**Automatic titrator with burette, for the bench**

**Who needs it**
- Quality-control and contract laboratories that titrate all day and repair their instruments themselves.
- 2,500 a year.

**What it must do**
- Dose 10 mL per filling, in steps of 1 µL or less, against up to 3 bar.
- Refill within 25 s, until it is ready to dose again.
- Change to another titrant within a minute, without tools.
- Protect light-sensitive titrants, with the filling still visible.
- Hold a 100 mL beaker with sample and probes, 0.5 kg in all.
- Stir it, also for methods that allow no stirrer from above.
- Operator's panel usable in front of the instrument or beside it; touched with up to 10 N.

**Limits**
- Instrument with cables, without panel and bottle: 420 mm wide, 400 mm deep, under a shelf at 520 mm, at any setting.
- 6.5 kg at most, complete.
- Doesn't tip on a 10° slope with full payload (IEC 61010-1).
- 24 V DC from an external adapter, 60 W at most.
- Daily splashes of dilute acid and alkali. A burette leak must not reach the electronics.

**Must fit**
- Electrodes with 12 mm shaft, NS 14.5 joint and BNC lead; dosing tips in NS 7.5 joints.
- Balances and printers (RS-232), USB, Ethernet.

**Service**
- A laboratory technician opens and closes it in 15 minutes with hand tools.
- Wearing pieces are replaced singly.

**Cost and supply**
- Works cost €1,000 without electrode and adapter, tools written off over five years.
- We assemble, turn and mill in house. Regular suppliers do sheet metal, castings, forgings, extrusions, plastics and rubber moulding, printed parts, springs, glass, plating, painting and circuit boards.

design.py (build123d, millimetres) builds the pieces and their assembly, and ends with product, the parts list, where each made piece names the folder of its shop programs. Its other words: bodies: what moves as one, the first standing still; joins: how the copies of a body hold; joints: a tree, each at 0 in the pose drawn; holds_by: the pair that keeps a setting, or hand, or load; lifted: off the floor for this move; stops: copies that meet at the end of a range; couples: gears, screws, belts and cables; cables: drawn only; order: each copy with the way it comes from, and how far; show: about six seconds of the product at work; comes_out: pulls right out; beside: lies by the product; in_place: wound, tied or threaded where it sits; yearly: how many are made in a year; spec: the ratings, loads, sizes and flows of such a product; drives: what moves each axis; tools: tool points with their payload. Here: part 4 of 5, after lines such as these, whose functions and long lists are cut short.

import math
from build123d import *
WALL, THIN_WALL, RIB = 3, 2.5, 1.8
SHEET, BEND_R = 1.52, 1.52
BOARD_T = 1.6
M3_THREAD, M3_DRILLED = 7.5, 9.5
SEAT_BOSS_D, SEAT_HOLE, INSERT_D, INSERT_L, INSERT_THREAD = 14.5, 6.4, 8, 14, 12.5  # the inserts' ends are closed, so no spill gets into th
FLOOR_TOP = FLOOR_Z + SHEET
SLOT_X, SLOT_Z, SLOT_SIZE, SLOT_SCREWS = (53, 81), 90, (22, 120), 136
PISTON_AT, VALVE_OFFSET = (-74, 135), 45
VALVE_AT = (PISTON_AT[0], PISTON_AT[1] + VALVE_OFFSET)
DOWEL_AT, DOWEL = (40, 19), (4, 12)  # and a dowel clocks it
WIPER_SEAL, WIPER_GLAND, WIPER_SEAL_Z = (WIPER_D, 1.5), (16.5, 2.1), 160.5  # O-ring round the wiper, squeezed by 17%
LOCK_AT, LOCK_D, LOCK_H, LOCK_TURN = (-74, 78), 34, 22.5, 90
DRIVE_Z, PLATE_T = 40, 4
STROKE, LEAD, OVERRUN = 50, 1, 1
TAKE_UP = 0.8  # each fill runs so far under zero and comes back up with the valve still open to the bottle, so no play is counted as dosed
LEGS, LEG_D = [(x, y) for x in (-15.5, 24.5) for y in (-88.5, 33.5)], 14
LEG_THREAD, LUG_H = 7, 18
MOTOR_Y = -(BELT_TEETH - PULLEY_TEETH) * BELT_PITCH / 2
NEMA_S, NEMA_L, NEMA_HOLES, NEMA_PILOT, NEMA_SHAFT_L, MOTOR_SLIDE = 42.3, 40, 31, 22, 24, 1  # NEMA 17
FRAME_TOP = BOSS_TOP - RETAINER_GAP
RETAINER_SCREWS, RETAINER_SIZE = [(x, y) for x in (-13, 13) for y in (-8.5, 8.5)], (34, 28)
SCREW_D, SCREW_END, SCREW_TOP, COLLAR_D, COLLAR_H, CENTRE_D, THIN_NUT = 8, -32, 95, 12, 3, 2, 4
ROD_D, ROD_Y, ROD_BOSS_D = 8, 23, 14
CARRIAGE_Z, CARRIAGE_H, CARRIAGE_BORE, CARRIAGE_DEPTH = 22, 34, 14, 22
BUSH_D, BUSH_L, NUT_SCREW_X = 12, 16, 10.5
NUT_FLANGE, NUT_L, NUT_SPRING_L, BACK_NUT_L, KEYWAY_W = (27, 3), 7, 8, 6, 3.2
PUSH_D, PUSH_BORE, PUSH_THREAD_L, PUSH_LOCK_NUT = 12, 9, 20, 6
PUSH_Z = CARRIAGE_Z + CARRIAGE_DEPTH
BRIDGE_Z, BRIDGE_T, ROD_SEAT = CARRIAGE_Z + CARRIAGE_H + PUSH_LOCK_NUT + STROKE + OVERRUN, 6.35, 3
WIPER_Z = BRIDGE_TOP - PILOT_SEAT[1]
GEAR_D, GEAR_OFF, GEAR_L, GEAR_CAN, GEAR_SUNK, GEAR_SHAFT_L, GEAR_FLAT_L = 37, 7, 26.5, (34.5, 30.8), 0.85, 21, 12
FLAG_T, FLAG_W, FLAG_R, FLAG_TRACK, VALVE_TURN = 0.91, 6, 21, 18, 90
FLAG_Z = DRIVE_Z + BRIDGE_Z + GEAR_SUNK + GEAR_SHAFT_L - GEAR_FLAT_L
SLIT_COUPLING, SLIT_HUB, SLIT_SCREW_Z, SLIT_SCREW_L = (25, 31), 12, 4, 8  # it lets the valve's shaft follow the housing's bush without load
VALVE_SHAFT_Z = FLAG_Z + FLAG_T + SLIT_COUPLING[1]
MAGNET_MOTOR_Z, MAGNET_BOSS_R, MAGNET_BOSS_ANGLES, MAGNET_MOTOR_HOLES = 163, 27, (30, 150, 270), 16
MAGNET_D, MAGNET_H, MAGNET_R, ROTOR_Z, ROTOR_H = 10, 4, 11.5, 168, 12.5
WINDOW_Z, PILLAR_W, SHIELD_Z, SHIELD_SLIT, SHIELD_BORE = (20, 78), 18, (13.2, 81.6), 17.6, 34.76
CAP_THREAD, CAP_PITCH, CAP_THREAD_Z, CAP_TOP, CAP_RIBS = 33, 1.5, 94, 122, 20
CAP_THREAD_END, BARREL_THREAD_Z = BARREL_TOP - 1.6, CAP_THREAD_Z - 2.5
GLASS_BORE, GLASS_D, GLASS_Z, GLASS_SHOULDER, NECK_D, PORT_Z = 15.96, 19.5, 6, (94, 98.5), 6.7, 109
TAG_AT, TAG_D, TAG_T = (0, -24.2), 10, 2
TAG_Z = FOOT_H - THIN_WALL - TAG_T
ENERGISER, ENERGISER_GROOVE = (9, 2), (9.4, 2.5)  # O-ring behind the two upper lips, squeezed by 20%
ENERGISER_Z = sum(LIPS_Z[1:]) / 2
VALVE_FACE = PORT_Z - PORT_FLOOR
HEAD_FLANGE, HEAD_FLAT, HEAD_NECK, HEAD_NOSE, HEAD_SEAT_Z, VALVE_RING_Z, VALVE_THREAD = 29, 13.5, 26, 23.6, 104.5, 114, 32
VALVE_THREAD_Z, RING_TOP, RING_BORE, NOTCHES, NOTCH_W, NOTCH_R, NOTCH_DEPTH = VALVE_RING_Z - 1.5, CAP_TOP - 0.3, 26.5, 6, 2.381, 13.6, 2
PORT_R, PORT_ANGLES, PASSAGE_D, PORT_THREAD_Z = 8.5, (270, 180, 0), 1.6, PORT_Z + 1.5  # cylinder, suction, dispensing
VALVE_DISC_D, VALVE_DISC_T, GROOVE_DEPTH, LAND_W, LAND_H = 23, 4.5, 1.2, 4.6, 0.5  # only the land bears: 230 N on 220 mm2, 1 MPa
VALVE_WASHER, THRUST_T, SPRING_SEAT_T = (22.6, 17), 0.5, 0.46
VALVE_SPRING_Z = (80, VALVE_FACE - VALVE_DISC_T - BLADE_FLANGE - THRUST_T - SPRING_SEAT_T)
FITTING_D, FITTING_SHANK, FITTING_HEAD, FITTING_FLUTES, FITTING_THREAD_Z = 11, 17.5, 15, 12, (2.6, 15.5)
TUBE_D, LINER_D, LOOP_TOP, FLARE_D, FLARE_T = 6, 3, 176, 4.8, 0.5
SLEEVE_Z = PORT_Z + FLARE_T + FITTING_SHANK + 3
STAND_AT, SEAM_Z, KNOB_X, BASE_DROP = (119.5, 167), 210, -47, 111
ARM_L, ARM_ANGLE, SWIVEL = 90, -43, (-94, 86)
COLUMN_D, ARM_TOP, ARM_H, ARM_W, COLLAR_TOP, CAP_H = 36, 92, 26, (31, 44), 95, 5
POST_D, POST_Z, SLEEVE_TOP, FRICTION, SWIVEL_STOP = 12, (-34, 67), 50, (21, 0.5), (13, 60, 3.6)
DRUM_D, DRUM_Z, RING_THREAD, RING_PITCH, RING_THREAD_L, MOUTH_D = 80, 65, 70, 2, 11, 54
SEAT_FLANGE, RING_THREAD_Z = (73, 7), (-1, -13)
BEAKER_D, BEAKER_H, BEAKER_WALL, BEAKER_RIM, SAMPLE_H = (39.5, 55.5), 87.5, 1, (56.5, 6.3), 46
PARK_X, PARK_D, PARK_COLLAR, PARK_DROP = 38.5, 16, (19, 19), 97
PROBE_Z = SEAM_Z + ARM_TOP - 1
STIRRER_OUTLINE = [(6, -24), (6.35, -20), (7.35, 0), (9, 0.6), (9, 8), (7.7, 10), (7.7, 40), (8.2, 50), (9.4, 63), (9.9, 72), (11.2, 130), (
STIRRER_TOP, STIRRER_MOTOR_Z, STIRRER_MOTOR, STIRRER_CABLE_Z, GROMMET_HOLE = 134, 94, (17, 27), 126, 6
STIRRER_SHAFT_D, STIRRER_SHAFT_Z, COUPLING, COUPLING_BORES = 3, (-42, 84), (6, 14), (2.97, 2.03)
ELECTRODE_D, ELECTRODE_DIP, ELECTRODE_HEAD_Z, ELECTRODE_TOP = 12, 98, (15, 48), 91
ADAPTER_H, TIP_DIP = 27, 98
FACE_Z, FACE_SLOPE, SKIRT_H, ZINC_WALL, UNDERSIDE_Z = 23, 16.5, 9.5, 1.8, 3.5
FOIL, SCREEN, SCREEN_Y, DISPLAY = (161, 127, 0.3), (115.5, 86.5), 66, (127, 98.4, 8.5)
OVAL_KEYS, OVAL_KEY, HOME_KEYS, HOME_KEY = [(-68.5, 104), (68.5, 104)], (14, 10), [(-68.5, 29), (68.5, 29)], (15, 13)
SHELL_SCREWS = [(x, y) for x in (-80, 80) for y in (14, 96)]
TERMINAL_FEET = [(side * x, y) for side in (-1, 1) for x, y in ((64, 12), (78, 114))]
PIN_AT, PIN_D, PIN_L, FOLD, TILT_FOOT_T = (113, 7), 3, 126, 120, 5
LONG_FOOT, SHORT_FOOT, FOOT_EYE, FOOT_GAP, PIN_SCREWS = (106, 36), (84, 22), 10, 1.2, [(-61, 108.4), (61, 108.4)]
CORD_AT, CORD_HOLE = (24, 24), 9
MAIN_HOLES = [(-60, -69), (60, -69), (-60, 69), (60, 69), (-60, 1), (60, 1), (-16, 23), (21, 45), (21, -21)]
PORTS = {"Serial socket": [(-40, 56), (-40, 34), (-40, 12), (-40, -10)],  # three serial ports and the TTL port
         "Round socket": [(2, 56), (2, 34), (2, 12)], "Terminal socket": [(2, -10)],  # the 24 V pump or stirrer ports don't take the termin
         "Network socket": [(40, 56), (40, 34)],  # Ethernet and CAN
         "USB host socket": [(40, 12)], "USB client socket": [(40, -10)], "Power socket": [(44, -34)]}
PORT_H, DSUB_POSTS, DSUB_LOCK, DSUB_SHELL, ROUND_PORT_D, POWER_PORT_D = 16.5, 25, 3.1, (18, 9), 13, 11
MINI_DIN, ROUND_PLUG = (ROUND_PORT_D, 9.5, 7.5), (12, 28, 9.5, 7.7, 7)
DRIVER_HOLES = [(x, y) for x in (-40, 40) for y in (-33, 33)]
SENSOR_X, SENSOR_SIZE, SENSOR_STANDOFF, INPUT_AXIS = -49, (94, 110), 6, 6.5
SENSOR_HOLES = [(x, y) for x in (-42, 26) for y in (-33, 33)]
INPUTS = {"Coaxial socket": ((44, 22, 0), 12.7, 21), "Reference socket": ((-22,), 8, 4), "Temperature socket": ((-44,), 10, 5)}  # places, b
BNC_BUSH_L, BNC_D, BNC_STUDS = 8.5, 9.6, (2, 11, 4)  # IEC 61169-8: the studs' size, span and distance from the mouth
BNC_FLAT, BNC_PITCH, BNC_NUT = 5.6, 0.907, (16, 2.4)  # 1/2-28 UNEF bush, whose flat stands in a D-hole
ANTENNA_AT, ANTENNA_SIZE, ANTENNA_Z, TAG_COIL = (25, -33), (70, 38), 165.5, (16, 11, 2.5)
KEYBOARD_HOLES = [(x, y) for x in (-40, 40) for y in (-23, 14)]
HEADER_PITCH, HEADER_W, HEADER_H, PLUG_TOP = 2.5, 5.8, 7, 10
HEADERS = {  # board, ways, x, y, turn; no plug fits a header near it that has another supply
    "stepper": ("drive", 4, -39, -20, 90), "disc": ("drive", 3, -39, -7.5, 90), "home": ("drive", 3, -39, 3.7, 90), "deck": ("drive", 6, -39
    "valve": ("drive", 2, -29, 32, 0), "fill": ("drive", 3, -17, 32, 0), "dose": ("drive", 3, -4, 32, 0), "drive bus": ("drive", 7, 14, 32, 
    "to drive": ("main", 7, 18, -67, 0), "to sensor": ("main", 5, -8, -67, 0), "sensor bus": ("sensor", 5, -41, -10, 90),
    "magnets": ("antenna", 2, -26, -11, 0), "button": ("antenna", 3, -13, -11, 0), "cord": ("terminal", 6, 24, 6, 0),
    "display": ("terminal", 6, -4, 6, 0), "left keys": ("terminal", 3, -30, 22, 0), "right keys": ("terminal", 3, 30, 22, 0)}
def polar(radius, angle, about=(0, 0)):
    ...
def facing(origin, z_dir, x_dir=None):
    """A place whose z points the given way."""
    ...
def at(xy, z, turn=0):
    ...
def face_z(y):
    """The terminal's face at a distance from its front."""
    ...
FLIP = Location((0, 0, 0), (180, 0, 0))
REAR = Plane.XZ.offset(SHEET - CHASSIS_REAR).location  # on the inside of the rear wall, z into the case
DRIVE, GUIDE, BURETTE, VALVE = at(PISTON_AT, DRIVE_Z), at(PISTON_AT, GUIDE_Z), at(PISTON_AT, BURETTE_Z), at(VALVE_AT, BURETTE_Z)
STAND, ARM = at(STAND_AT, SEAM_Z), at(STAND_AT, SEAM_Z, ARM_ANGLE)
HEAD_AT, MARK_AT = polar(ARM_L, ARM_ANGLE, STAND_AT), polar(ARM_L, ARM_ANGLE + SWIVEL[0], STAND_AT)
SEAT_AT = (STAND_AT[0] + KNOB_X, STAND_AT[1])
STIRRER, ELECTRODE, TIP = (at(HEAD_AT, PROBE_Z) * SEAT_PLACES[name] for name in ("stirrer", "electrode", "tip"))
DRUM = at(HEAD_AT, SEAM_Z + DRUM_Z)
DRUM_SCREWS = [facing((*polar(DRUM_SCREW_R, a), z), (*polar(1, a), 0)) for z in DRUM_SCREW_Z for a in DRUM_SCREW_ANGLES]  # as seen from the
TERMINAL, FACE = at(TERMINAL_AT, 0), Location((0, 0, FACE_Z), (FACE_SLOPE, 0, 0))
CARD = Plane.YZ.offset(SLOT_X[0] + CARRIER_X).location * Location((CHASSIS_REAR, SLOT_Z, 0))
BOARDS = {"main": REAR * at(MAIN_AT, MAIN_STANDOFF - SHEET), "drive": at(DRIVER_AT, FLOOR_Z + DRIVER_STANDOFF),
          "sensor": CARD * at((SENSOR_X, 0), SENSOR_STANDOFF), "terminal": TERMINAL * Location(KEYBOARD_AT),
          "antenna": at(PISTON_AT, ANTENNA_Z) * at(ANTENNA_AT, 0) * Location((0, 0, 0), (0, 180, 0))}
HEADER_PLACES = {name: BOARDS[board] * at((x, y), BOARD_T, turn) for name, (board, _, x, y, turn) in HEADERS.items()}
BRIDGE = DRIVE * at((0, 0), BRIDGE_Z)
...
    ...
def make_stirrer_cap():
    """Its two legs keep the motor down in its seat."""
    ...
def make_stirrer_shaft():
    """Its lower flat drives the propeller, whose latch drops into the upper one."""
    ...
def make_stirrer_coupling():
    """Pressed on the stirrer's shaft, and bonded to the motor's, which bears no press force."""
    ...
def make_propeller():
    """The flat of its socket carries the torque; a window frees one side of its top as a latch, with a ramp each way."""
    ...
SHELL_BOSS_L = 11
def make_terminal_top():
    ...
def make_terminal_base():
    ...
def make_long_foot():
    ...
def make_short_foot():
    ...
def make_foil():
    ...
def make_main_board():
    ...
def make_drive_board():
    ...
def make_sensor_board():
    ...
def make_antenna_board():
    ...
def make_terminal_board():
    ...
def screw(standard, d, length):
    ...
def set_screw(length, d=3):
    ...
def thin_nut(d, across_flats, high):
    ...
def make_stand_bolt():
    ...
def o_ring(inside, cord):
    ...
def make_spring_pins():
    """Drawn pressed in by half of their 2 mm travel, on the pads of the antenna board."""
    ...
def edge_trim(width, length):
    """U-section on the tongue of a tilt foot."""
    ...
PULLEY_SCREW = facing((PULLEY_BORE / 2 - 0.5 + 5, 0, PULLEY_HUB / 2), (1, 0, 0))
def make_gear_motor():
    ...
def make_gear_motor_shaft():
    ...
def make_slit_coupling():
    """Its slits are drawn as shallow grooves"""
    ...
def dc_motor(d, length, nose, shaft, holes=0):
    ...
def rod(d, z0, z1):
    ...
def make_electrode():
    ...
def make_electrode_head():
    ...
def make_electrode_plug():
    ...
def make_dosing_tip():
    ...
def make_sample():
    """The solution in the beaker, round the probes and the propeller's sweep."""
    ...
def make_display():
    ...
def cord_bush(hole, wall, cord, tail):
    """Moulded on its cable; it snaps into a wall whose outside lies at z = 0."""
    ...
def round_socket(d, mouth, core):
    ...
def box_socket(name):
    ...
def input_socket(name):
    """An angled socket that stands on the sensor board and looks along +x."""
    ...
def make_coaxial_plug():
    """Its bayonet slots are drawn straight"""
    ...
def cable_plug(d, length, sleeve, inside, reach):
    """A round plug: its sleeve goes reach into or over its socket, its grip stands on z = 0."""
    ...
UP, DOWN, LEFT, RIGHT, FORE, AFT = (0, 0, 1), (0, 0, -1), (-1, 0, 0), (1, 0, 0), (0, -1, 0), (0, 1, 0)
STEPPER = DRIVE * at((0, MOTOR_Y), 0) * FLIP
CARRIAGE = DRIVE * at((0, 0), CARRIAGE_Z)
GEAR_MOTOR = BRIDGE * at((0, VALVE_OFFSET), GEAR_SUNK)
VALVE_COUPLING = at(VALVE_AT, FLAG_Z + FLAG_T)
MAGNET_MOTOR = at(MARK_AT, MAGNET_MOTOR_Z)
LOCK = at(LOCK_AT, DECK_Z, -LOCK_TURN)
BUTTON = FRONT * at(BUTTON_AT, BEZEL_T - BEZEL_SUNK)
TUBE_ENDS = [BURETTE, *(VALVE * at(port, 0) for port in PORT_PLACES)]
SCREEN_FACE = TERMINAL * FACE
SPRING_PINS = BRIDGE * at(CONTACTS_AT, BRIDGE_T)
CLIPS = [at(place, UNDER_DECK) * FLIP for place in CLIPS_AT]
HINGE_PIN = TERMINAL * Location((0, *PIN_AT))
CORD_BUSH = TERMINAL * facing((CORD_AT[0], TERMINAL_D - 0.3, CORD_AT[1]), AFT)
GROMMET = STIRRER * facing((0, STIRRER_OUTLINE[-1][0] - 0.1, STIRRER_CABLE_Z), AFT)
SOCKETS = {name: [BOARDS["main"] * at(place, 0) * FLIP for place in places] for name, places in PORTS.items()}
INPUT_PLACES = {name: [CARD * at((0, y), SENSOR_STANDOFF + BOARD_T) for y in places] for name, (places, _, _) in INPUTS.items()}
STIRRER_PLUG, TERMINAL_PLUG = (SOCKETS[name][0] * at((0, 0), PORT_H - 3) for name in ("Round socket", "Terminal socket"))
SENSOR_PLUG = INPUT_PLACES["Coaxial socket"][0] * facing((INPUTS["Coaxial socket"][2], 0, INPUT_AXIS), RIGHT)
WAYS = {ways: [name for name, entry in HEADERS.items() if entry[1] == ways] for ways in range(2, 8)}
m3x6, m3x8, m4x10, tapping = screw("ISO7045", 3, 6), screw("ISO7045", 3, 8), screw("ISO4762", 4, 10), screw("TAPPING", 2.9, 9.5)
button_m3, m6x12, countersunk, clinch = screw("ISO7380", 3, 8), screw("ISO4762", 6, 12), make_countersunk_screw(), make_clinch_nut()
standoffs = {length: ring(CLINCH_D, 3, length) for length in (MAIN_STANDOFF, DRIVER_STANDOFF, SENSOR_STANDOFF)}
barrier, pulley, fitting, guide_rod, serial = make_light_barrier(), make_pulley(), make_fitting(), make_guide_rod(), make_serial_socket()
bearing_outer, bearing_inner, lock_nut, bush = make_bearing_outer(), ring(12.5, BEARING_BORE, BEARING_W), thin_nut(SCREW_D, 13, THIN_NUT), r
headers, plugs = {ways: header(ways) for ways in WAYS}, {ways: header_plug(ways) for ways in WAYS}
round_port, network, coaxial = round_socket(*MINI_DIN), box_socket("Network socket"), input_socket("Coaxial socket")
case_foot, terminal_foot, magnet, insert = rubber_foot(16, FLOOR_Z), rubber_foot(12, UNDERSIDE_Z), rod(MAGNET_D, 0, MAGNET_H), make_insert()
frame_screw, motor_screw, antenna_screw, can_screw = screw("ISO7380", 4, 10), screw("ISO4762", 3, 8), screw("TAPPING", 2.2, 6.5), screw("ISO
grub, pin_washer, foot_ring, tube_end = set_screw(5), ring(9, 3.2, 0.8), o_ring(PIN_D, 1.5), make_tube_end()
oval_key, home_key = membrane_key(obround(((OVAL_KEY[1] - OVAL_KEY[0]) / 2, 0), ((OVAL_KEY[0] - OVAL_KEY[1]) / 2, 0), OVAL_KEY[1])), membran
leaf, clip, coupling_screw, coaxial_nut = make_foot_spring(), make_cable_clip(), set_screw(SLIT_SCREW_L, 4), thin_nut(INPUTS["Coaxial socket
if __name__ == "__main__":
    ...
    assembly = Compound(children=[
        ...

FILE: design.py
        *[DRIVE * at((0, y), 0) * guide_rod for y in (-ROD_Y, ROD_Y)],  # Guide rod
        *[DRIVE * at((0, y), -PLATE_T) * FLIP * m4x10 for y in (-ROD_Y, ROD_Y)],  # Rod screw
        *[BRIDGE * at((0, y), BRIDGE_T) * m4x10 for y in (-ROD_Y, ROD_Y)],  # Rod screw
        CARRIAGE * make_carriage(),  # Carriage-1
        *[CARRIAGE * at((0, y), z) * bush for z in (0, CARRIAGE_H - BUSH_L) for y in (-ROD_Y, ROD_Y)],  # Carriage bush
        CARRIAGE * make_lead_nut(),  # Lead nut-1
        *[CARRIAGE * at((x, 0), -NUT_FLANGE[1]) * FLIP * button_m3 for x in (-NUT_SCREW_X, NUT_SCREW_X)],  # Nut screw
        CARRIAGE * at((0, 0), NUT_L) * make_nut_spring(),  # Nut spring-1
        CARRIAGE * at((0, 0), NUT_L + NUT_SPRING_L) * make_back_nut(),  # Back nut-1
        CARRIAGE * KEY_SCREW * at((0, 0), 8.2) * set_screw(8),  # Key screw-1
        DRIVE * at((0, 0), PUSH_Z) * make_push_rod(),  # Push rod-1
        CARRIAGE * at((0, 0), CARRIAGE_H) * thin_nut(PUSH_D, 18, PUSH_LOCK_NUT),  # Push rod nut-1
        BRIDGE * make_bridge(),  # Bridge-1
        SPRING_PINS * make_spring_pins(),  # Spring pin block-1
        *[BRIDGE * at(place, BRIDGE_T + 1.2) * m3x6 for place in CONTACT_SCREWS],  # Pin block screw
        BRIDGE * at(DOWEL_AT, 0) * rod(DOWEL[0], 0, DOWEL[1]),  # Dowel-1
        at(PISTON_AT, WIPER_Z) * make_wiper(),  # Wiper-1
        at(PISTON_AT, WIPER_SEAL_Z) * o_ring(*WIPER_SEAL),  # Wiper seal-1

        GEAR_MOTOR * make_gear_motor(),  # Valve motor-1
        GEAR_MOTOR * make_gear_motor_shaft(),  # Valve motor shaft-1
        *[BRIDGE * at(place, BRIDGE_T) * m3x8 for place in GEAR_SCREWS],  # Valve motor screw
        at(VALVE_AT, FLAG_Z) * make_valve_flag(),  # Valve flag-1
        VALVE_COUPLING * make_slit_coupling(),  # Slit coupling-1
        at(VALVE_AT, VALVE_SHAFT_Z) * make_valve_shaft(),  # Valve shaft-1
        *[VALVE_COUPLING * place * at((0, 0), SLIT_SCREW_L) * coupling_screw for place in SLIT_SCREWS],  # Valve set screw
        MAGNET_MOTOR * make_stirrer_bracket(),  # Stirrer bracket-1
        *[MAGNET_MOTOR * at(polar(MAGNET_BOSS_R, a), 0) * FLIP * tapping for a in MAGNET_BOSS_ANGLES],  # Bracket screw
        MAGNET_MOTOR * dc_motor(27.7, 37.8, 10, 2.3, MAGNET_MOTOR_HOLES),  # Magnet motor-1
        MAGNET_MOTOR * rod(2.3, -5.9, 12),  # Magnet motor shaft-1
        *[MAGNET_MOTOR * at((side * MAGNET_MOTOR_HOLES / 2, 0), SHEET) * can_screw for side in (-1, 1)],  # Magnet motor screw
        at(MARK_AT, ROTOR_Z) * make_magnet_rotor(),  # Magnet rotor-1
        *[at(MARK_AT, ROTOR_Z + ROTOR_H - MAGNET_H) * at((side * MAGNET_R, 0), 0) * magnet for side in (-1, 1)],  # Magnet

        BURETTE * make_burette_housing(),  # Burette housing-1
        BURETTE * at(TAG_AT, TAG_Z) * rod(TAG_D, 0, TAG_T),  # Radio tag-1
        BURETTE * at((0, 0), SHIELD_Z[0]) * make_light_shield(),  # Light shield-1
        BURETTE * make_centring_ring(),  # Centring ring-1
        BURETTE * make_glass_cylinder(),  # Glass cylinder-1
        BURETTE * make_locking_screw(),  # Locking screw-1
        BURETTE * make_piston(),  # Piston-1
        BURETTE * make_piston_rod(),  # Piston rod-1
        BURETTE * at((0, 0), ENERGISER_Z) * o_ring(*ENERGISER),  # Piston ring-1
        VALVE * make_valve_body(),  # Valve body-1
        VALVE * at((0, 0), VALVE_SPRING_Z[0]) * make_valve_spring(),  # Valve spring-1
        VALVE * at((0, 0), VALVE_SPRING_Z[1]) * make_spring_seat(),  # Spring seat-1
        VALVE * at((0, 0), VALVE_SPRING_Z[1] + SPRING_SEAT_T) * make_thrust_washer(),  # Thrust washer-1
        VALVE * make_valve_blade(),  # Valve blade-1
        VALVE * at((0, 0), VALVE_FACE - VALVE_DISC_T) * make_valve_disc(),  # Valve disc-1
        VALVE * make_valve_head(),  # Valve head-1
        VALVE * make_valve_ring(),  # Valve ring-1
        *[place * at((0, 0), PORT_Z + FLARE_T) * fitting for place in TUBE_ENDS],  # Tube fitting
        *[place * tube_end for place in TUBE_ENDS[2:]],  # Tube end
        BURETTE * make_connection_tube(),  # Connection tube-1

        STAND * make_stand_base(),  # Stand base-1
        at(SEAT_AT, SEAM_Z) * ring(12, 6.4, 1.6),  # Stand washer-1
        at(SEAT_AT, SEAM_Z + 1.6) * make_stand_bolt(),  # Stand bolt-1
        at(SEAT_AT, SEAM_Z + 0.4) * make_stand_knob(),  # Stand knob-1
        STAND * make_post(),  # Post-1
        STAND * at((0, 0), POST_Z[0] - 4) * FLIP * m6x12,  # Post screw-1
        STAND * make_friction_washer(),  # Friction washer-1
        ARM * make_stand_head(),  # Stand head-1
        STAND * at((0, 0), SLEEVE_TOP) * ring(18, POST_D + 0.1, 1),  # Spring shim-1
        STAND * at((0, 0), SLEEVE_TOP + 1) * make_swivel_spring(),  # Swivel spring-1
        STAND * at((0, 0), POST_Z[1]) * ring(18, 6.4, 1.6),  # Post washer-1
        STAND * at((0, 0), POST_Z[1] + 1.6) * m6x12,  # Post screw-2
        STAND * at((0, 0), COLLAR_TOP) * make_column_cap(),  # Column cap-1
        DRUM * make_beaker_seat(),  # Beaker seat-1
        at(HEAD_AT, PROBE_Z) * make_probe_plate(),  # Probe plate-1
        *[DRUM * place * tapping for place in DRUM_SCREWS],  # Drum screw
        DRUM * make_threaded_ring(),  # Threaded ring-1
        DRUM * at((0, 0), 0, 90) * make_clamping_ring(),  # Clamping ring-1
        DRUM * make_spacing_ring(),  # Spacing ring-1
        DRUM * make_beaker(),  # Beaker-1
        DRUM * make_sample(),  # Sample-1
        ARM * at((PARK_X, 0), ARM_TOP) * make_parking_sleeve(),  # Parking sleeve-1
        TIP * make_tip_adapter(),  # Tip adapter-1
        TIP * make_dosing_tip(),  # Dosing tip-1
        ELECTRODE * make_electrode(),  # Electrode-1
        ELECTRODE * make_electrode_head(),  # Electrode head-1
        ELECTRODE * make_electrode_plug(),  # Electrode plug-1
        STIRRER * make_stirrer_body(),  # Stirrer body-1
        STIRRER * at((0, 0), STIRRER_TOP) * make_stirrer_cap(),  # Stirrer cap-1
        STIRRER * at((0, 0), STIRRER_MOTOR_Z) * FLIP * dc_motor(*STIRRER_MOTOR, 6, 2),  # Stirrer motor-1
        STIRRER * at((0, 0), STIRRER_MOTOR_Z) * FLIP * rod(2, -5.9, 9),  # Stirrer motor shaft-1
        STIRRER * at((0, 0), STIRRER_SHAFT_Z[1] - COUPLING[1] / 2) * make_stirrer_coupling(),  # Stirrer coupling-1
        STIRRER * make_stirrer_shaft(),  # Stirrer shaft-1
        STIRRER * at((0, 0), STIRRER_OUTLINE[0][1] + 3) * ring(6.03, STIRRER_SHAFT_D + 0.03, 6),  # Stirrer bush-1
        STIRRER * at((0, 0), STIRRER_OUTLINE[0][1]) * ring(8.2, STIRRER_SHAFT_D - 0.08, 3),  # Stirrer seal-1
        GROMMET * cord_bush(GROMMET_HOLE, 2.4, 4, 5),  # Stirrer grommet-1
        STIRRER * make_propeller(),  # Propeller-1

        TERMINAL * make_terminal_top(),  # Terminal top-1
        TERMINAL * make_terminal_base(),  # Terminal base-1
        *[TERMINAL * at((x, y), face_z(y) - SHELL_BOSS_L - THIN_WALL) * FLIP * tapping for x, y in SHELL_SCREWS],  # Shell screw
        SCREEN_FACE * make_foil(),  # Front foil-1
        TERMINAL * at((0, 0), -ZINC_WALL) * FACE * at((0, SCREEN_Y), 0) * make_display(),  # Display-1
        *[SCREEN_FACE * at(place, 0) * oval_key for place in OVAL_KEYS],  # Oval key
        *[SCREEN_FACE * at(place, 0) * home_key for place in HOME_KEYS],  # Home key
        *[TERMINAL * at(place, UNDERSIDE_Z) * terminal_foot for place in TERMINAL_FEET],  # Terminal foot
        HINGE_PIN * facing((-PIN_L / 2, 0, 0), RIGHT) * rod(PIN_D, 0, PIN_L),  # Hinge pin-1
        HINGE_PIN * make_long_foot(),  # Long tilt foot-1
        HINGE_PIN * make_short_foot(),  # Short tilt foot-1
        HINGE_PIN * edge_trim(*LONG_FOOT),  # Long foot trim-1
        HINGE_PIN * edge_trim(*SHORT_FOOT),  # Short foot trim-1
        *[HINGE_PIN * facing((side * (width + FOOT_GAP) / 2, 0, 0), RIGHT) * foot_ring for width, _ in (LONG_FOOT, SHORT_FOOT) for side in (-1, 1)],  # Foot ring
        *[TERMINAL * at(place, PIN_AT[1] - PIN_D / 2) * FLIP * pin_washer for place in PIN_SCREWS],  # Pin washer
        *[TERMINAL * at(place, PIN_AT[1] - PIN_D / 2 - 0.8) * FLIP * screw("TAPPING", 2.9, 6.5) for place in PIN_SCREWS],  # Pin screw
        CORD_BUSH * cord_bush(CORD_HOLE, THIN_WALL + 0.3, 4.5, 14),  # Cord bush-1

        BOARDS["main"] * make_main_board(),  # Main board-1
        *[BOARDS["main"] * at(hole, BOARD_T) * m3x6 for hole in MAIN_HOLES],  # Main board screw
        *[place * serial for place in SOCKETS["Serial socket"]],  # Serial socket
        *[place * round_port for place in SOCKETS["Round socket"]],  # Round socket
        SOCKETS["Terminal socket"][0] * round_socket(*MINI_DIN),  # Terminal socket-1
        *[place * network for place in SOCKETS["Network socket"]],  # Network socket
        SOCKETS["USB host socket"][0] * box_socket("USB host socket"),  # USB host socket-1
        SOCKETS["USB client socket"][0] * box_socket("USB client socket"),  # USB client socket-1
        SOCKETS["Power socket"][0] * round_socket(POWER_PORT_D, 6.3, 2.5),  # Power socket-1
        STIRRER_PLUG * cable_plug(*ROUND_PLUG),  # Round plug-1
        TERMINAL_PLUG * cable_plug(*ROUND_PLUG),  # Terminal plug-1
        BOARDS["drive"] * make_drive_board(),  # Drive board-1

        *[BOARDS["drive"] * at(hole, BOARD_T) * m3x6 for hole in DRIVER_HOLES],  # Drive board screw
        CARD * make_sensor_plate(),  # Sensor plate-1
        *[CARD * at((SENSOR_X + x, y), 0) * standoffs[SENSOR_STANDOFF] for x, y in SENSOR_HOLES],  # Sensor standoff
        BOARDS["sensor"] * make_sensor_board(),  # Sensor board-1
        *[BOARDS["sensor"] * at(hole, BOARD_T) * m3x6 for hole in SENSOR_HOLES],  # Sensor board screw
        *[place * coaxial for place in INPUT_PLACES["Coaxial socket"]],  # Coaxial socket
        *[place * facing((SHEET, 0, INPUT_AXIS), RIGHT) * coaxial_nut for place in INPUT_PLACES["Coaxial socket"]],  # Coaxial nut
        INPUT_PLACES["Reference socket"][0] * input_socket("Reference socket"),  # Reference socket-1
        INPUT_PLACES["Temperature socket"][0] * input_socket("Temperature socket"),  # Temperature socket-1
        SENSOR_PLUG * make_coaxial_plug(),  # Coaxial plug-1
        REAR * at((SLOT_X[1], SLOT_Z), -2 * SHEET) * make_blank_plate(),  # Blank plate-1
        *[REAR * at(place, -2 * SHEET) * FLIP * m3x6 for place in PLATE_SCREWS],  # Plate screw
        BOARDS["antenna"] * make_antenna_board(),  # Antenna board-1
        at(PISTON_AT, ANTENNA_Z) * at(TAG_AT, 0) * ring(*TAG_COIL),  # Tag coil-1
        *[BOARDS["antenna"] * at(hole, BOARD_T) * antenna_screw for hole in ANTENNA_HOLES],  # Antenna screw
        BOARDS["terminal"] * make_terminal_board(),  # Terminal board-1
        *[BOARDS["terminal"] * at(hole, BOARD_T) * tapping for hole in KEYBOARD_HOLES],  # Terminal board screw
        *[HEADER_PLACES[name] * headers[2] for name in WAYS[2]],  # Header 2 way
        *[HEADER_PLACES[name] * headers[3] for name in WAYS[3]],  # Header 3 way
        *[HEADER_PLACES[name] * headers[4] for name in WAYS[4]],  # Header 4 way
        *[HEADER_PLACES[name] * headers[5] for name in WAYS[5]],  # Header 5 way
        *[HEADER_PLACES[name] * headers[6] for name in WAYS[6]],  # Header 6 way
        *[HEADER_PLACES[name] * headers[7] for name in WAYS[7]],  # Header 7 way
        *[HEADER_PLACES[name] * plugs[2] for name in WAYS[2]],  # Plug 2 way
        *[HEADER_PLACES[name] * plugs[3] for name in WAYS[3]],  # Plug 3 way
        *[HEADER_PLACES[name] * plugs[4] for name in WAYS[4]],  # Plug 4 way
        *[HEADER_PLACES[name] * plugs[5] for name in WAYS[5]],  # Plug 5 way
        *[HEADER_PLACES[name] * plugs[6] for name in WAYS[6]],  # Plug 6 way
        *[HEADER_PLACES[name] * plugs[7] for name in WAYS[7]],  # Plug 7 way
    ])


def made(name, material, finish, **more):
    return {name: {"folder": name.lower().replace(" ", "_"), "material": material, "finish": finish, **more}}


def unit(bought, material, finish, grams, **more):
    return {"bought": bought, "material": material, "finish": finish, "grams": grams, **more}


def thread(male, d, pitch, z0, z1, xy=(0, 0)):
    return {"male": male, "d": d, "pitch": pitch, "from": [*xy, z0], "to": [*xy, z1]}


def tapped(place, d, pitch, z0, z1):
    return {"male": False, "d": d, "pitch": pitch, "from": spot(place, 0, 0, z0), "to": spot(place, 0, 0, z1)}


def spot(place, x=0, y=0, z=0):
    return [round(v, 3) for v in (place * Location((x, y, z))).position]


def way(place, direction=UP):
    return [round(b - a, 3) for a, b in zip(spot(place), spot(place, *direction))]


def copies(name, first, last=None):
    """Copies 1 to first, or first to last."""
    return [f"{name}-{k}" for k in (range(first, last + 1) if last else range(1, first + 1))]


def each(*names):
    return [name if name[-1].isdigit() else f"{name}-1" for name in names]


def put(names, side=UP, travel=30):
    return {"put": each(*names) if isinstance(names, list) else [names if names[0] == "@" else each(names)[0]], "from": list(side), "travel": travel}


def group(name, *steps):
    return {"group": name, "steps": [{"put": steps[0]["put"]}, *steps[1:]]}


def tube(name, copy, *fittings):
    """Fittings are threaded on a tube before its ends are flared, and then screwed into their ports."""
    return group(name, put(copy), *({"put": [f"Tube fitting-{k}"], "along": copy} for k in fittings)), put(f"@{name}")


def connector(kind, name):
    ways = HEADERS[name][1]
    return f"{kind} {ways} way-{WAYS[ways].index(name) + 1}"


def connectors(kind, board):
    return [connector(kind, name) for name, entry in HEADERS.items() if entry[0] == board]


def lead(place, x=0, y=0, z=0, direction=UP, body="frame"):
    """A cable's end on a piece."""
    return [body, spot(place, x, y, z), way(place, direction)]


def cable(d, finish, start, points, end):
    """A cable from one end through points to the other; a point lies on the start's body unless it names its own."""
    return {"d": d, "finish": finish, "through": [start, *([p[0], list(p[1:])] if isinstance(p[0], str) else [start[0], list(p)] for p in points), end]}


def wire(d, start, points, name):
    """A lead inside a case, which ends in the plug of a header."""
    return cable(d, "black plastic", start, points, lead(HEADER_PLACES[name], z=PLUG_TOP, direction=DOWN))


def from_plug(name):
    return lead(HEADER_PLACES[name], z=PLUG_TOP)


LIGHT, WHITE, GREY, DARK, BLUE, RED = "#cfcfcd plastic", "#e4e4e2 plastic", "#8d8d8d plastic", "#3c3c3e plastic", "#1d2548 plastic", "#b62a24 plastic"
STEEL, STAINLESS, PBT, POM = "stainless steel", "stainless steel 304", "PBT-GF30", "acetal (POM)"
STEPPER_NAME, GEAR_NAME = "hybrid stepper 42 x 40 with plug, 1.7 A, 0.42 N m", "spur gear motor 37 x 60, 24 V 1 A, 35 rpm, 0.7 N m"
CAN_NAME, STIRRER_NAME, SWITCH_NAME = "brushed DC motor 27.7 x 38, knurled shaft 2.3, 24 V, 3000 rpm, 8 mN m", "brushed DC motor 17 x 27, shaft 2, 24 V, 7000 rpm, 5 mN m", "momentary push button with dark cap and nut, M19, 24 V 2 A"
ELECTRODE_NAME = "combined pH glass electrode 12 mm, NS 14.5, S7 head"
SOCKET_NAMES = [f"{name}-{k + 1}" for name, places in PORTS.items() for k in range(len(places))]
INPUT_NAMES = [f"{name}-{k + 1}" for name, (places, _, _) in INPUTS.items() for k in range(len(places))]
PISTON_AXIS, VALVE_AXIS = [*PISTON_AT, DRIVE_Z], [*VALVE_AT, FLAG_Z]
GEAR_END = (0, GEAR_OFF, -GEAR_L - GEAR_CAN[1] - 6)

product = {
    "name": "Automatic potentiometric titrator",
    "yearly": 2500,
    "pieces": {
        **made("Chassis", STAINLESS, STEEL), **made("Sensor plate", STAINLESS, STEEL), **made("Blank plate", STAINLESS, STEEL),
        **made("Housing", PBT, LIGHT), **made("Burette guide", PBT, "#a4a4a2 plastic"), **made("Bezel", PBT, "#77777a plastic"), **made("Seat cap", "PP", LIGHT),
        **made("Lock knob", POM, BLUE), **made("Lock cam", POM, WHITE),
        **made("Foot spring", "stainless spring steel 301", STEEL, flexible=True), **made("Drain funnel", "PP", WHITE),
        **made("Drive frame", "aluminium A380", "aluminium", threads=[
            *[thread(False, 4, 0.7, FLOOR_TOP - DRIVE_Z, FLOOR_TOP - DRIVE_Z + LEG_THREAD, leg) for leg in LEGS],
            *[thread(False, 3, 0.5, FRAME_TOP, FRAME_TOP - M3_THREAD, place) for place in RETAINER_SCREWS]]),
        **made("Bearing spacer", "aluminium 6061-T6", "aluminium"), **made("Bearing retainer", STAINLESS, STEEL), **made("Slotted disc", STAINLESS, STEEL),
        **made("Lead screw", "stainless steel 303", STEEL, threads=[thread(True, SCREW_D, LEAD, *LEAD_THREAD_Z), thread(True, SCREW_D, 1, *LOCK_THREAD_Z)]),
        **made("Carriage", "aluminium 6061-T6", "aluminium", threads=[thread(False, PUSH_D, 1, CARRIAGE_DEPTH, CARRIAGE_H)]),
        **made("Lead nut", "phosphor bronze", "bronze", threads=[thread(False, SCREW_D, LEAD, -NUT_FLANGE[1], NUT_L)]),
        **made("Back nut", "phosphor bronze", "bronze", threads=[thread(False, SCREW_D, LEAD, 0, BACK_NUT_L)]),
        **made("Nut spring", "spring steel", "steel"), **made("Valve spring", STAINLESS, STEEL), **made("Swivel spring", STAINLESS, STEEL),
        **made("Push rod", "stainless steel 303", STEEL, threads=[thread(True, PUSH_D, 1, 0, PUSH_THREAD_L)]),
        **made("Wiper", "PTFE", WHITE), **made("Bridge", "aluminium 6061-T6", "aluminium"),
        **made("Valve flag", STAINLESS, STEEL), **made("Valve shaft", "stainless steel 303", STEEL),
        **made("Stirrer bracket", STAINLESS, STEEL), **made("Magnet rotor", POM, DARK),
        **made("Burette housing", "PP-GF30", WHITE, threads=[thread(False, CAP_THREAD, CAP_PITCH, BARREL_THREAD_Z, CAP_THREAD_END)]),
        **made("Light shield", "copolyester", "#a81c08 clear plastic", flexible=True), **made("Centring ring", "PP", WHITE),
        **made("Locking screw", "PP-GF30", WHITE, threads=[thread(True, CAP_THREAD, CAP_PITCH, CAP_THREAD_Z, CAP_THREAD_END), thread(False, 6, 1, PORT_THREAD_Z, CAP_TOP)]),
        **made("Piston", "PTFE", WHITE), **made("Piston rod", "brass C360", "chrome"),
        **made("Valve body", "PP-GF30", WHITE, threads=[thread(False, VALVE_THREAD, 1, VALVE_THREAD_Z, CAP_TOP)]),
        **made("Valve head", "PTFE", WHITE, threads=[thread(False, 6, 1, PORT_THREAD_Z, CAP_TOP, port) for port in PORT_PLACES]),
        **made("Valve ring", POM, DARK, threads=[thread(True, VALVE_THREAD, 1, VALVE_RING_Z, RING_TOP)]),
        **made("Valve disc", "PTFE", "#c4c4c0 plastic"), **made("Valve blade", "PP-GF30", WHITE), **made("Thrust washer", "PTFE", WHITE), **made("Spring seat", STAINLESS, STEEL),
        **made("Tube fitting", "PP-GF30", "#ecd9d6 plastic", threads=[thread(True, 6, 1, *FITTING_THREAD_Z)]),
        **made("Stand base", PBT, LIGHT), **made("Stand knob", POM, GREY), **made("Post", "stainless steel 303", STEEL), **made("Friction washer", "phenolic laminate", DARK),
        **made("Stand head", PBT, LIGHT), **made("Beaker seat", PBT, LIGHT, threads=[thread(True, RING_THREAD, RING_PITCH, -RING_THREAD_L, -0.2)]),
        **made("Column cap", "PP", LIGHT), **made("Probe plate", PBT, LIGHT),
        **made("Threaded ring", "PP", BLUE, threads=[thread(False, RING_THREAD, RING_PITCH, *RING_THREAD_Z)]),
        **made("Clamping ring", "PP", WHITE), **made("Spacing ring", "PP", WHITE), **made("Beaker", "PP", "clear"), **made("Parking sleeve", "PP", "#e8e8e8 plastic"),
        **made("Tip adapter", "PP", LIGHT), **made("Stirrer body", "PP-GF30", "#b4b4b2 plastic"), **made("Stirrer cap", "PP", "#b4b4b2 plastic"),
        **made("Stirrer shaft", "stainless steel 316", STEEL), **made("Stirrer coupling", "brass C360", "brass"), **made("Propeller", "PP", "#55504e plastic"),
        **made("Terminal top", "zinc", "#7c7c7c paint"), **made("Terminal base", "PC-ABS", "#969696 plastic"), **made("Front foil", "PET", "#dededc plastic"),
        **made("Long tilt foot", POM, GREY), **made("Short tilt foot", POM, GREY),
        **{name: {"folder": name.lower().replace(" ", "_"), "material": "FR4", "finish": "green plastic"}
           for name in ("Main board", "Drive board", "Sensor board", "Antenna board", "Terminal board")},
        # Set screws, and the screws of stepper, retainer, lead nut, guide rods and post, carry thread locker, which isn't drawn
        **{name: {"bought": bought} for bought, names in {
            "ISO7045 M3x6": ("Barrier screw", "Main board screw", "Drive board screw", "Sensor board screw", "Plate screw", "Pin block screw"),
            "ISO7045 M3x8": ("Valve motor screw",), "ISO7045 M3x12 A4": ("Bridge tie screw",), "ISO2338 4x12": ("Dowel",), "ISO7045 M2.5x4": ("Magnet motor screw",),
            "ISO7380 M3x8": ("Retainer screw", "Nut screw"), "ISO7380 M4x10": ("Frame screw",), "ISO7089 M4": ("Frame washer",), "ISO10642 M3x8": ("Case screw",),
            "ISO4762 M3x8": ("Stepper screw",), "ISO4762 M4x10": ("Rod screw",), "ISO4762 M6x12": ("Post screw",), "ISO4017 M6x40": ("Stand bolt",),
            "ISO4026 M3x5": ("Pulley screw",), "ISO4026 M4x8 A2": ("Valve set screw",), "ISO4026 M3x8": ("Key screw",),
            "TAPPING 2.9x9.5": ("Guide screw", "Bracket screw", "Shell screw", "Terminal board screw"), "TAPPING 2.9x6.5": ("Pin screw",),
            "TAPPING 2.2x6.5": ("Antenna screw",), "TAPPING 2.2x6.5 A4": ("Foot spring screw",), "TAPPING 2.9x9.5 A4": ("Drum screw",), "TAPPING 3.5x13": ("Lock screw",),
            "ISO4035 M8x1": ("Spindle nut",), "ISO4035 M12x1": ("Push rod nut",), "ISO7089 M6": ("Stand washer",),
            "BEARING 608": ("Bearing outer ring", "Bearing inner ring"), "MAGNET 10x4": ("Magnet",), "ORING 10.5x1.5": ("Lock seal",), "ORING 9x2": ("Piston ring",), "ORING 3x1.5": ("Foot ring",),
            "FOOT 16x4": ("Case foot",), "FOOT 12x3.5": ("Terminal foot",)}.items() for name in names},
        # Clinch fasteners are the hardened kind, for stainless sheet
        **{name: {"bought": bought, "material": "stainless steel 420", "finish": STEEL} for name, bought in {
            "Clinch nut": "CLINCH M3", "Main standoff": "STANDOFF M3x12", "Drive standoff": "STANDOFF M3x10", "Sensor standoff": "STANDOFF M3x6"}.items()},
        "Power switch": unit(SWITCH_NAME, STAINLESS, "chrome", 22, threads=[thread(True, 19, 1, 0, -16)]),
        "Power button": unit(SWITCH_NAME, "PBT", DARK, 2), "Switch nut": unit(SWITCH_NAME, "nickel brass", "nickel", 4, threads=[thread(False, 19, 1, 0, 3)]),
        "Seat insert": unit("knurled heat-set insert M6 with closed end, 8 x 14, stainless", "stainless steel 303", STEEL, 2.8, threads=[thread(False, 6, 1, 0, -INSERT_THREAD)]),
        "Wiper seal": {"bought": "ORING 14x1.5", "material": "rubber FKM"},
        "Tower bush": unit("flanged plain bush 12 x 14 x 7, flange 20, plastic", POM, DARK, 1),
        "Tower seal": unit("rotary lip seal 12 x 18 x 3, FKM", "rubber FKM", "black rubber", 0.8),
        "Tie screw seal": unit("bonded seal M3, 3.6 x 7.5 x 1, stainless with FKM lip", "stainless steel 316", STEEL, 0.2),
        "Spring pin block": unit("spring pin connector 6 way, pitch 2.54, 2 mm travel, 2 A, flanged, with lead", "PBT", "black plastic", 2),
        "Cable clip": unit("self-adhesive cable clip 12 x 12", "PA6", WHITE, 0.3),
        "Tag coil": unit("self-bonded air coil 16 x 11 x 2.5, 470 uH, for 125 kHz", "copper", "copper", 1.5),
        "Drain outlet": unit("snap-in bulkhead connector for 5 mm hose, hole 8", "PP", WHITE, 0.6),
        **{f"{size} foot trim": unit(f"EPDM edge trim 5 x 5 for 2.4 mm edges, {width - 2} long", "rubber EPDM", "black rubber", round(0.02 * width, 1))
           for size, (width, _) in (("Long", LONG_FOOT), ("Short", SHORT_FOOT))},
        "Spacer sleeve": unit("spacer sleeve 8.2 x 12 x 4, steel", "steel", "zinc steel", 2),
        "Light barrier": unit("slotted light barrier, gap 3, 5 V 20 mA, with lead", "PC", "black plastic", 2),
        "Stepper": unit(STEPPER_NAME, "laminated steel", "black paint", 276, threads=[thread(False, 3, 0.5, 0, -4.5, (x, y - MOTOR_Y)) for x, y in MOTOR_SCREWS]),
        "Stepper shaft": unit(STEPPER_NAME, "stainless steel 303", "ground steel", 4),
        "Pulley": unit("timing pulley GT2, 20 teeth, 6 mm belt, bore 5", "aluminium", "aluminium", 6, threads=[tapped(PULLEY_SCREW, 3, 0.5, 1, -4.5)]),
        "Belt": unit("timing belt round-tooth 2 mm, 6 wide, endless, 158 long, 79 teeth", "rubber", "black rubber", 1.2, flexible=True),
        "Guide rod": unit("hardened ground shaft 8 h6 x 116, tapped M4 at both ends", "hardened steel", "ground steel", 44,
                          threads=[thread(False, 4, 0.7, 0, 10), thread(False, 4, 0.7, BRIDGE_Z + ROD_SEAT, BRIDGE_Z + ROD_SEAT - 10)]),
        "Carriage bush": unit("sintered bronze bush 8 x 12 x 16", "sintered bronze", "bronze", 7),
        "Valve motor": unit(GEAR_NAME, "steel", "zinc steel", 163, threads=[thread(False, 3, 0.5, 0, -3, (x, y - VALVE_OFFSET)) for x, y in GEAR_SCREWS]),
        "Valve motor shaft": unit(GEAR_NAME, "stainless steel 303", STEEL, 7),
        "Slit coupling": unit("flexible slit coupling 25 x 31, bores 6 and 8, 2 N m, 2 degrees, for set screws", "aluminium", "aluminium", 31,
                              threads=[tapped(place, 4, 0.7, 0, SLIT_SCREW_L) for place in SLIT_SCREWS]),
        "Magnet motor": unit(CAN_NAME, "steel", "zinc steel", 68, threads=[thread(False, 2.5, 0.45, 0, -3, (side * MAGNET_MOTOR_HOLES / 2, 0)) for side in (-1, 1)]),
        "Magnet motor shaft": unit(CAN_NAME, "steel", "steel", 0.5),
        "Radio tag": unit("RFID disc tag 10 x 2, 125 kHz", "epoxy", "black plastic", 0.3),
        "Glass cylinder": unit("precision-bore borosilicate glass cylinder 10 mL, necked", "glass", "clear", 22),
        "Connection tube": unit("FEP tube 3 x 1.6 in red PVC sleeve 6, both ends flared", "FEP", RED, 4),
        "Tube end": unit("flared end of FEP tube 3 x 1.6", "FEP", "clear", 0.3),
        "Drain hose": unit("silicone hose 5 x 8", "silicone", WHITE, 6),
        "Spring shim": unit("shim ring 12 x 18 x 1", "steel", "steel", 1), "Post washer": unit("large washer M6, 18 x 1.6", STAINLESS, STEEL, 3),
        "Pin washer": unit("large washer M3, 9 x 0.8", STAINLESS, STEEL, 0.4), "Hinge pin": unit("ground shaft 3 h6 x 126", STAINLESS, STEEL, 7),
        "Sample": unit("blue buffer solution pH 9.21, 50 mL", "water", "#1490dc plastic", 45, prop=True),
        "Dosing tip": unit("FEP dosing tube 3 x 1.6 with PFA siphon tip", "FEP", "clear", 1),
        "Electrode": unit(ELECTRODE_NAME, "glass", "clear", 20), "Electrode head": unit(ELECTRODE_NAME, "PP", "#4a4a4c plastic", 9),
        "Electrode plug": unit("S7 coaxial electrode plug", "PP", DARK, 8),
        "Stirrer motor": unit(STIRRER_NAME, "steel", "nickel", 27), "Stirrer motor shaft": unit(STIRRER_NAME, "steel", "steel", 0.5),
        "Stirrer bush": unit("sintered bronze bush 3 x 6 x 6", "sintered bronze", "bronze", 1), "Stirrer seal": unit("rotary lip seal 3 x 8 x 3, FKM", "rubber FKM", "black rubber", 0.2),
        "Display": unit("5.7 inch TFT module 320 x 240 with touch panel and serial controller, 5 V 2 W", "glass", "#b4c8f4 plastic", 190),
        "Oval key": unit("membrane key 14 x 10 with tail", "PET", "#e8e4e0 plastic", 0.3), "Home key": unit("membrane key 15 x 13 with tail", "PET", "#58585a plastic", 0.3),
        "Cord bush": unit("strain relief bush 9, moulded on cable 4.5", "rubber", "grey rubber", 1),
        "Stirrer grommet": unit("strain relief bush 6, moulded on cable 4", "rubber", "grey rubber", 0.3),
        "Serial socket": unit("D-sub 9 way, upright, for boards", "steel", "nickel", 8), "Round socket": unit("mini-DIN socket 4 way, upright, 24 V 1 A", "PBT", "black plastic", 4),
        "Terminal socket": unit("mini-DIN socket 6 way, upright, 24 V 1 A", "PBT", "black plastic", 4), "Terminal plug": unit("mini-DIN plug 6 way", "PVC", GREY, 6),
        "Network socket": unit("RJ45 socket, upright, shielded", "brass", "nickel", 5), "USB host socket": unit("USB A socket, upright", "brass", "nickel", 2),
        "USB client socket": unit("USB B socket, upright", "brass", "nickel", 3), "Power socket": unit("DC barrel socket 5.5 x 2.5, upright, 24 V 5 A", "PBT", "black plastic", 3),
        "Coaxial socket": unit("BNC socket, angled, PTFE insulated, with insulated 1/2 inch bush", "brass", "nickel", 11, threads=[
            {"male": True, "d": INPUTS["Coaxial socket"][1], "pitch": BNC_PITCH, "from": [0, 0, INPUT_AXIS], "to": [BNC_BUSH_L, 0, INPUT_AXIS]}]),
        "Coaxial nut": unit("panel nut 1/2-28 UNEF, 16 x 2.4", "brass", "nickel", 1.8, threads=[thread(False, INPUTS["Coaxial socket"][1], BNC_PITCH, 0, BNC_NUT[1])]),
        "Reference socket": unit("4 mm socket, angled", "PA6", "black plastic", 3),
        "Temperature socket": unit("push-pull socket 4 way, angled", "brass", "chrome", 9),
        "Round plug": unit("mini-DIN plug 4 way", "PVC", GREY, 6), "Coaxial plug": unit("BNC plug", "brass", "nickel", 12),
        **{f"Header {ways} way": unit(f"JST XH header {ways} way, 3 A", "PA6", WHITE, 0.2 * ways) for ways in WAYS},
        **{f"Plug {ways} way": unit(f"JST XH plug {ways} way, 3 A", "PA6", WHITE, 0.1 * ways) for ways in WAYS},
    },
    "bodies": {
        "frame": ["Chassis-1"],
        "carriage": each("Carriage", "Lead nut", "Nut spring", "Back nut", "Key screw", "Push rod", "Push rod nut", "Piston rod", "Piston ring", "Piston") + copies("Carriage bush", 4) + copies("Nut screw", 2),
        "spindle": each("Lead screw", "Spacer sleeve", "Slotted disc", "Pulley", "Pulley screw") + copies("Bearing inner ring", 2) + copies("Spindle nut", 2),
        "stepper rotor": each("Stepper shaft", "Pulley-2", "Pulley screw-2"),
        "valve rotor": each("Valve motor shaft", "Valve flag", "Slit coupling", "Valve shaft", "Valve set screw", "Valve set screw-2", "Valve blade", "Valve disc"),
        "head": each("Stand head", "Column cap", "Beaker seat", "Probe plate", "Clamping ring", "Beaker", "Sample", "Parking sleeve", "Tip adapter", "Dosing tip",
                     "Electrode", "Electrode head", "Electrode plug", "Stirrer body", "Stirrer cap", "Stirrer motor", "Stirrer bush", "Stirrer seal", "Stirrer grommet") + copies("Drum screw", len(DRUM_SCREWS)),
        "beaker ring": each("Threaded ring", "Spacing ring"),
        "propeller": each("Stirrer motor shaft", "Stirrer coupling", "Stirrer shaft", "Propeller"),
        "magnets": each("Magnet motor shaft", "Magnet rotor") + copies("Magnet", 2),
        "lock": each("Lock knob", "Lock cam", "Lock screw"),
        "button": each("Power button"), "long foot": each("Long tilt foot", "Long foot trim"), "short foot": each("Short tilt foot", "Short foot trim"),
    },
    "joins": [
        *[[name, "Chassis-1", "press"] for name in copies("Clinch nut", 8) + copies("Main standoff", len(MAIN_HOLES)) + copies("Drive standoff", 4)],
        *[[name, "Sensor plate-1", "press"] for name in copies("Sensor standoff", 4)],
        *[[name, "Chassis-1", "glue"] for name in copies("Case foot", 4)],  # feet, clips, foil, keys and the display's frame are self-adhesive
        *[[name, "Housing-1", "glue"] for name in copies("Cable clip", len(CLIPS))],
        *[[name, "Terminal base-1", "glue"] for name in copies("Terminal foot", 4)],
        *[[name, "Terminal top-1", "glue"] for name in each("Front foil", "Display") + copies("Oval key", 2) + copies("Home key", 2)],
        *[[name, "Housing-1", "press"] for name in each("Seat insert", "Seat insert-2", "Seat cap", "Tower bush", "Tower seal")],  # the knurled inserts are set hot
        *[[name, "Carriage-1", "press"] for name in copies("Carriage bush", 4)],
        *[[name, "Magnet rotor-1", "press"] for name in each("Magnet", "Magnet-2", "Magnet motor shaft")],
        *[[name, "Probe plate-1", "press"] for name in each("Stirrer body", "Electrode", "Tip adapter")],  # tapers, which wedge and come out by hand
        *[[name, "Stirrer body-1", "press"] for name in each("Stirrer cap", "Stirrer motor", "Stirrer bush", "Stirrer seal")],
        *[[*each(a, b), "press"] for a, b in (
            ("Dowel", "Bridge"), ("Stand knob", "Stand bolt"), ("Column cap", "Stand head"), ("Dosing tip", "Tip adapter"),
            ("Stirrer coupling", "Stirrer shaft"), ("Parking sleeve", "Stand head"), ("Drain funnel", "Bridge"), ("Drain hose", "Drain funnel"), ("Drain hose", "Drain outlet"))],
        *[[f"{size} foot trim-1", f"{size} tilt foot-1", "clamp"] for size in ("Long", "Short")],
        ["Propeller-1", "Stirrer shaft-1", "snap"], ["Beaker-1", "Clamping ring-1", "snap"], ["Clamping ring-1", "Beaker seat-1", "snap"], ["Drain outlet-1", "Chassis-1", "snap"],
        ["Tag coil-1", "Antenna board-1", "glue"], ["Stirrer coupling-1", "Stirrer motor shaft-1", "glue"],
        ["Valve body-1", "Burette housing-1", "snap"], ["Piston-1", "Piston rod-1", "snap"], ["Cord bush-1", "Terminal base-1", "snap"],
        ["Stirrer grommet-1", "Stirrer body-1", "snap"], ["Light shield-1", "Burette housing-1", "clamp"],
        ["Radio tag-1", "Burette housing-1", "press"], ["Sample-1", "Beaker-1", "rests"],
        *[[name, "Main board-1", "solder"] for name in SOCKET_NAMES], *[[name, "Sensor board-1", "solder"] for name in INPUT_NAMES],
        *[[connector("Header", name), f"{entry[0].capitalize()} board-1", "solder"] for name, entry in HEADERS.items()],
        # Plugs go in by hand, and hold by their latch, contacts, bayonet or thread
        *[[connector("Plug", name), connector("Header", name), "press"] for name in HEADERS],
        *[[*each(f"{name} plug", f"{name} socket"), "press"] for name in ("Round", "Terminal", "Coaxial")], ["Electrode plug-1", "Electrode head-1", "press"],
    ],
    "joints": [
        {"name": "piston", "type": "slide", "on": "frame", "moves": "carriage", "at": PISTON_AXIS, "axis": UP, "range": [-TAKE_UP, STROKE]},
        {"name": "lead screw", "type": "hinge", "on": "frame", "moves": "spindle", "at": PISTON_AXIS, "axis": UP},
        {"name": "stepper", "type": "hinge", "on": "frame", "moves": "stepper rotor", "at": spot(STEPPER), "axis": UP},
        {"name": "valve", "type": "hinge", "on": "frame", "moves": "valve rotor", "at": VALVE_AXIS, "axis": UP, "range": [0, VALVE_TURN]},
        {"name": "swivel", "type": "hinge", "on": "frame", "moves": "head", "at": spot(STAND), "axis": UP, "range": SWIVEL, "holds_by": ["Friction washer-1", "Stand head-1"]},
        {"name": "beaker ring", "type": "screw", "on": "head", "moves": "beaker ring", "at": spot(DRUM), "axis": UP, "pitch": RING_PITCH,
         "range": [-360 * (RING_THREAD_L + RING_THREAD_Z[0]) / RING_PITCH, 0], "comes_out": True},
        {"name": "stirrer", "type": "hinge", "on": "head", "moves": "propeller", "at": spot(STIRRER), "axis": UP},
        {"name": "magnetic stirrer", "type": "hinge", "on": "frame", "moves": "magnets", "at": spot(MAGNET_MOTOR), "axis": UP},
        {"name": "lock", "type": "hinge", "on": "frame", "moves": "lock", "at": spot(LOCK), "axis": UP, "range": [0, LOCK_TURN], "holds_by": ["Lock seal-1", "Lock knob-1"]},
        {"name": "power", "type": "slide", "on": "frame", "moves": "button", "at": spot(BUTTON), "axis": way(BUTTON, DOWN), "range": [0, 2.5]},
        *[{"name": f"{size} foot", "type": "hinge", "on": "frame", "moves": f"{size} foot", "at": spot(HINGE_PIN), "axis": RIGHT, "range": [0, FOLD], "lifted": True,
           "holds_by": [brake, f"{size.capitalize()} tilt foot-1"]} for size, brake in (("long", "Foot ring-1"), ("short", "Foot ring-3"))],
    ],
    "stops": [
        *[{"joint": "swivel", "at": end, "between": ["Stand head-1", "Stand base-1"]} for end in SWIVEL],
        {"joint": "lock", "at": 0, "between": ["Lock cam-1", "Housing-1"]}, {"joint": "lock", "at": LOCK_TURN, "between": ["Lock cam-1", "Burette housing-1"]},
        *[{"joint": f"{size} foot", "at": FOLD, "between": [f"{size.capitalize()} tilt foot-1", "Terminal base-1"]} for size in ("long", "short")],
    ],
    "couples": [
        *[{"follows": "lead screw", "drive": "piston", "ratio": -360 / LEAD, "between": ["Lead screw-1", nut]} for nut in each("Lead nut", "Back nut")],
        {"follows": "stepper", "drive": "lead screw", "between": ["Pulley-2", "Pulley-1"], "belt": "Belt-1"},
    ],
    "drives": [
        {"joint": "piston", "by": ["Stepper-1", "Stepper shaft-1"], "rated": 180, "peak": 220, "speed": 2.5},  # 0.22 N m at 150 rpm, through the belt and a thread that turns 1 N mm into 1 N
        {"joint": "valve", "by": ["Valve motor-1", "Valve motor shaft-1"], "rated": 0.7, "peak": 1.5, "speed": 90},
        {"joint": "stirrer", "by": ["Stirrer motor-1", "Stirrer motor shaft-1"], "rated": 0.005, "peak": 0.012, "speed": 18000},
        {"joint": "magnetic stirrer", "by": ["Magnet motor-1", "Magnet motor shaft-1"], "rated": 0.008, "peak": 0.04, "speed": 7200},
    ],
    "tools": [{"on": "Beaker-1", "at": spot(DRUM, z=-BEAKER_H / 2), "payload_kg": 0.5}],
    # Rails: 24 V, 5 A from the external adapter, through the power socket, a fuse and the main board's load switch; main and drive board each step it down to 5 V,
    # and each board makes its own 3.3 V. The sensor board has an isolated 5 V, 0.2 A. The power button turns the load switch on; the controller holds it, and lets go at the next press.
    # The terminal's reset key drops the enable line to 0.3 V, which shuts the chopper and the gate before every other driver; the controller then keeps them off.
    # Stepper, 24 V 1.2 A: chopper on the drive board, lead "stepper". Valve motor, 24 V 1 A: bridge on the drive board, lead "valve".
    # Rod stirrer, 24 V 0.2 A: transistor, shunt and 250 mA fuse on the main board, first round socket; the controller cuts it off above 0.3 A (it stalls at 0.48 A).
    # Light barriers, 5 V 20 mA: inputs of the drive board, leads "disc", "home", "fill" and "dose".
    # All that rides in the housing is plugged into the antenna board, whose pads come down on the spring pins, lead "deck": the tag coil (reader on the drive board),
    # the magnetic stirrer, 24 V 0.3 A (transistor on the drive board, lead "magnets") and the power button (lead "button", and on through the drive bus).
    # Electrode: guarded amplifier on the sensor board, first coaxial socket. Terminal, 5 V 0.6 A: terminal socket. There is no brake and no fan.
    # Ground: the main board's nine holes are plated and lie on its ground plane, so their standoffs bond chassis, rear plates and motor cases to it, and with them the ports' shells.
    # The measuring ground touches no metal of the case: the coaxial bushes are insulated, and the temperature socket's shell, which is the rear plate's, has no track.
    # Clock: a CR2032 on the main board keeps the controller's 32 kHz clock running, 2 uA; methods and results lie in a 16 MB flash memory.
    "cables": [
        cable(TUBE_D, RED, lead(TUBE_ENDS[3], z=SLEEVE_Z),  # dispensing tube
              [(-64.5, 180, 325), (-49, 175, 379), (-10, 165, 432), (51, 146, 452.5), (111.5, 123, 434), ("head", 149.5, 105, 385), ("head", 164.5, 98, 345)],
              lead(TIP, z=ADAPTER_H - 6, direction=DOWN, body="head")),
        cable(TUBE_D, RED, lead(TUBE_ENDS[2], z=SLEEVE_Z),  # suction tube, which drops behind the case
              [(-82.7, 180.5, 325), (-85, 190, 353), (-95, 222, 372), (-105, 256, 335), (-108.5, 268, 240), (-106, 269, 165), (-96, 272, 70), (-80, 290, 14)],
              ["frame", [-50, 330, TUBE_D / 2], [1, 1, 0]]),
        cable(3, GREY, lead(ELECTRODE, z=ELECTRODE_TOP, body="head"),
              [(207.5, 108, 411), (210, 130, 428), (213, 158, 405), (210, 170, 335), (196, 172, 288), (160, 185, 277), ("frame", 126, 204, 262), ("frame", 121, 212, 190),
               ("frame", 116, 250, 135), ("frame", 92, 304, 128), ("frame", 64, 306, 133)], lead(SENSOR_PLUG, z=20, direction=DOWN)),
        cable(4, GREY, lead(STIRRER, y=7, z=STIRRER_CABLE_Z, direction=AFT, body="head"),
              [(186, 128, 424), (186, 148, 395), (185, 160, 325), (172, 172, 284), (148, 194, 275), ("frame", 120, 212, 255), ("frame", 114, 230, 178), ("frame", 80, 280, 150),
               ("frame", 15, 305, 150), ("frame", -22, 296, 152)], lead(STIRRER_PLUG, z=ROUND_PLUG[1], direction=DOWN)),

        cable(4.5, GREY, from_plug("cord"),  # terminal
              [spot(TERMINAL, CORD_AT[0], 101, 34), spot(CORD_BUSH, z=-10), spot(CORD_BUSH, z=14), (82, -110, 12), (100, -50, 2.3), (108.5, 10, 2.3), (108.5, 120, 2.3), (108.5, 240, 2.3),
               (85, 300, 2.3), (20, 330, 30), (-24, 308, 80)], lead(TERMINAL_PLUG, z=ROUND_PLUG[1], direction=DOWN)),
        wire(3, lead(STEPPER, NEMA_S / 2 + 6, 0, 4.5 - NEMA_L, RIGHT), [(-32, 73, 70), (-24, 68, 48)], "stepper"),
        wire(2, lead(BARRIERS[0], 13, 0, 6, RIGHT), [(-34, 131, 31), (-33, 105, 40), (-25, 84, 38)], "disc"),
        wire(2, lead(BARRIERS[1], 10, 0, 9), [(-50, 101, 53), (-34, 96, 52), (-24, 92, 38)], "home"),
        wire(3.5, lead(SPRING_PINS, direction=DOWN), [spot(SPRING_PINS, z=-14), (-29, 108, 110), (-24, 107, 50)], "deck"),
        wire(2.5, lead(GEAR_MOTOR, 11, *GEAR_END[1:], DOWN), [(-58, 187, 75), (-24, 168, 62), (-13, 130, 48)], "valve"),
        wire(2, lead(BARRIERS[2], 13, 0, 6, RIGHT), [(-33, 179, 160), (-20, 165, 110), (-3, 126, 55)], "fill"),
        wire(2, lead(BARRIERS[3], 10, 0, 9), [(-68, 207, 175), (-42, 207, 172), (-20, 195, 125), (10, 130, 60)], "dose"),
        wire(2.5, lead(MAGNET_MOTOR, -8.3, 0, -40.8, DOWN), [(34, 103, 109), (2, 96, 116), (-19, 91.5, 138)], "magnets"),
        wire(4, from_plug("to drive"), [(-10, 200, 31), (15, 160, 48), (27, 128, 48)], "drive bus"),
        wire(4, from_plug("to sensor"), [(-36, 200, 33), (-10, 170, 80), (25, 130, 80), (62, 122, 80), (84, 138, 80), (77, 150, 80)], "sensor bus"),
        wire(2, lead(BUTTON, 4.75, 0, -37, DOWN),
             [(85, 48, 172), *(spot(clip, x, 0, 2.7) for clip in CLIPS for x in (4, -4)), (14, 56, 168), (-10, 68, 148), (-31, 86, 141)], "button"),
        wire(1, lead(TERMINAL * at((0, 0), -ZINC_WALL) * FACE, -4, 106, -DISPLAY[2], DOWN), [spot(TERMINAL, -4, 99, 38), spot(TERMINAL, -4, 91, 36.5)], "display"),
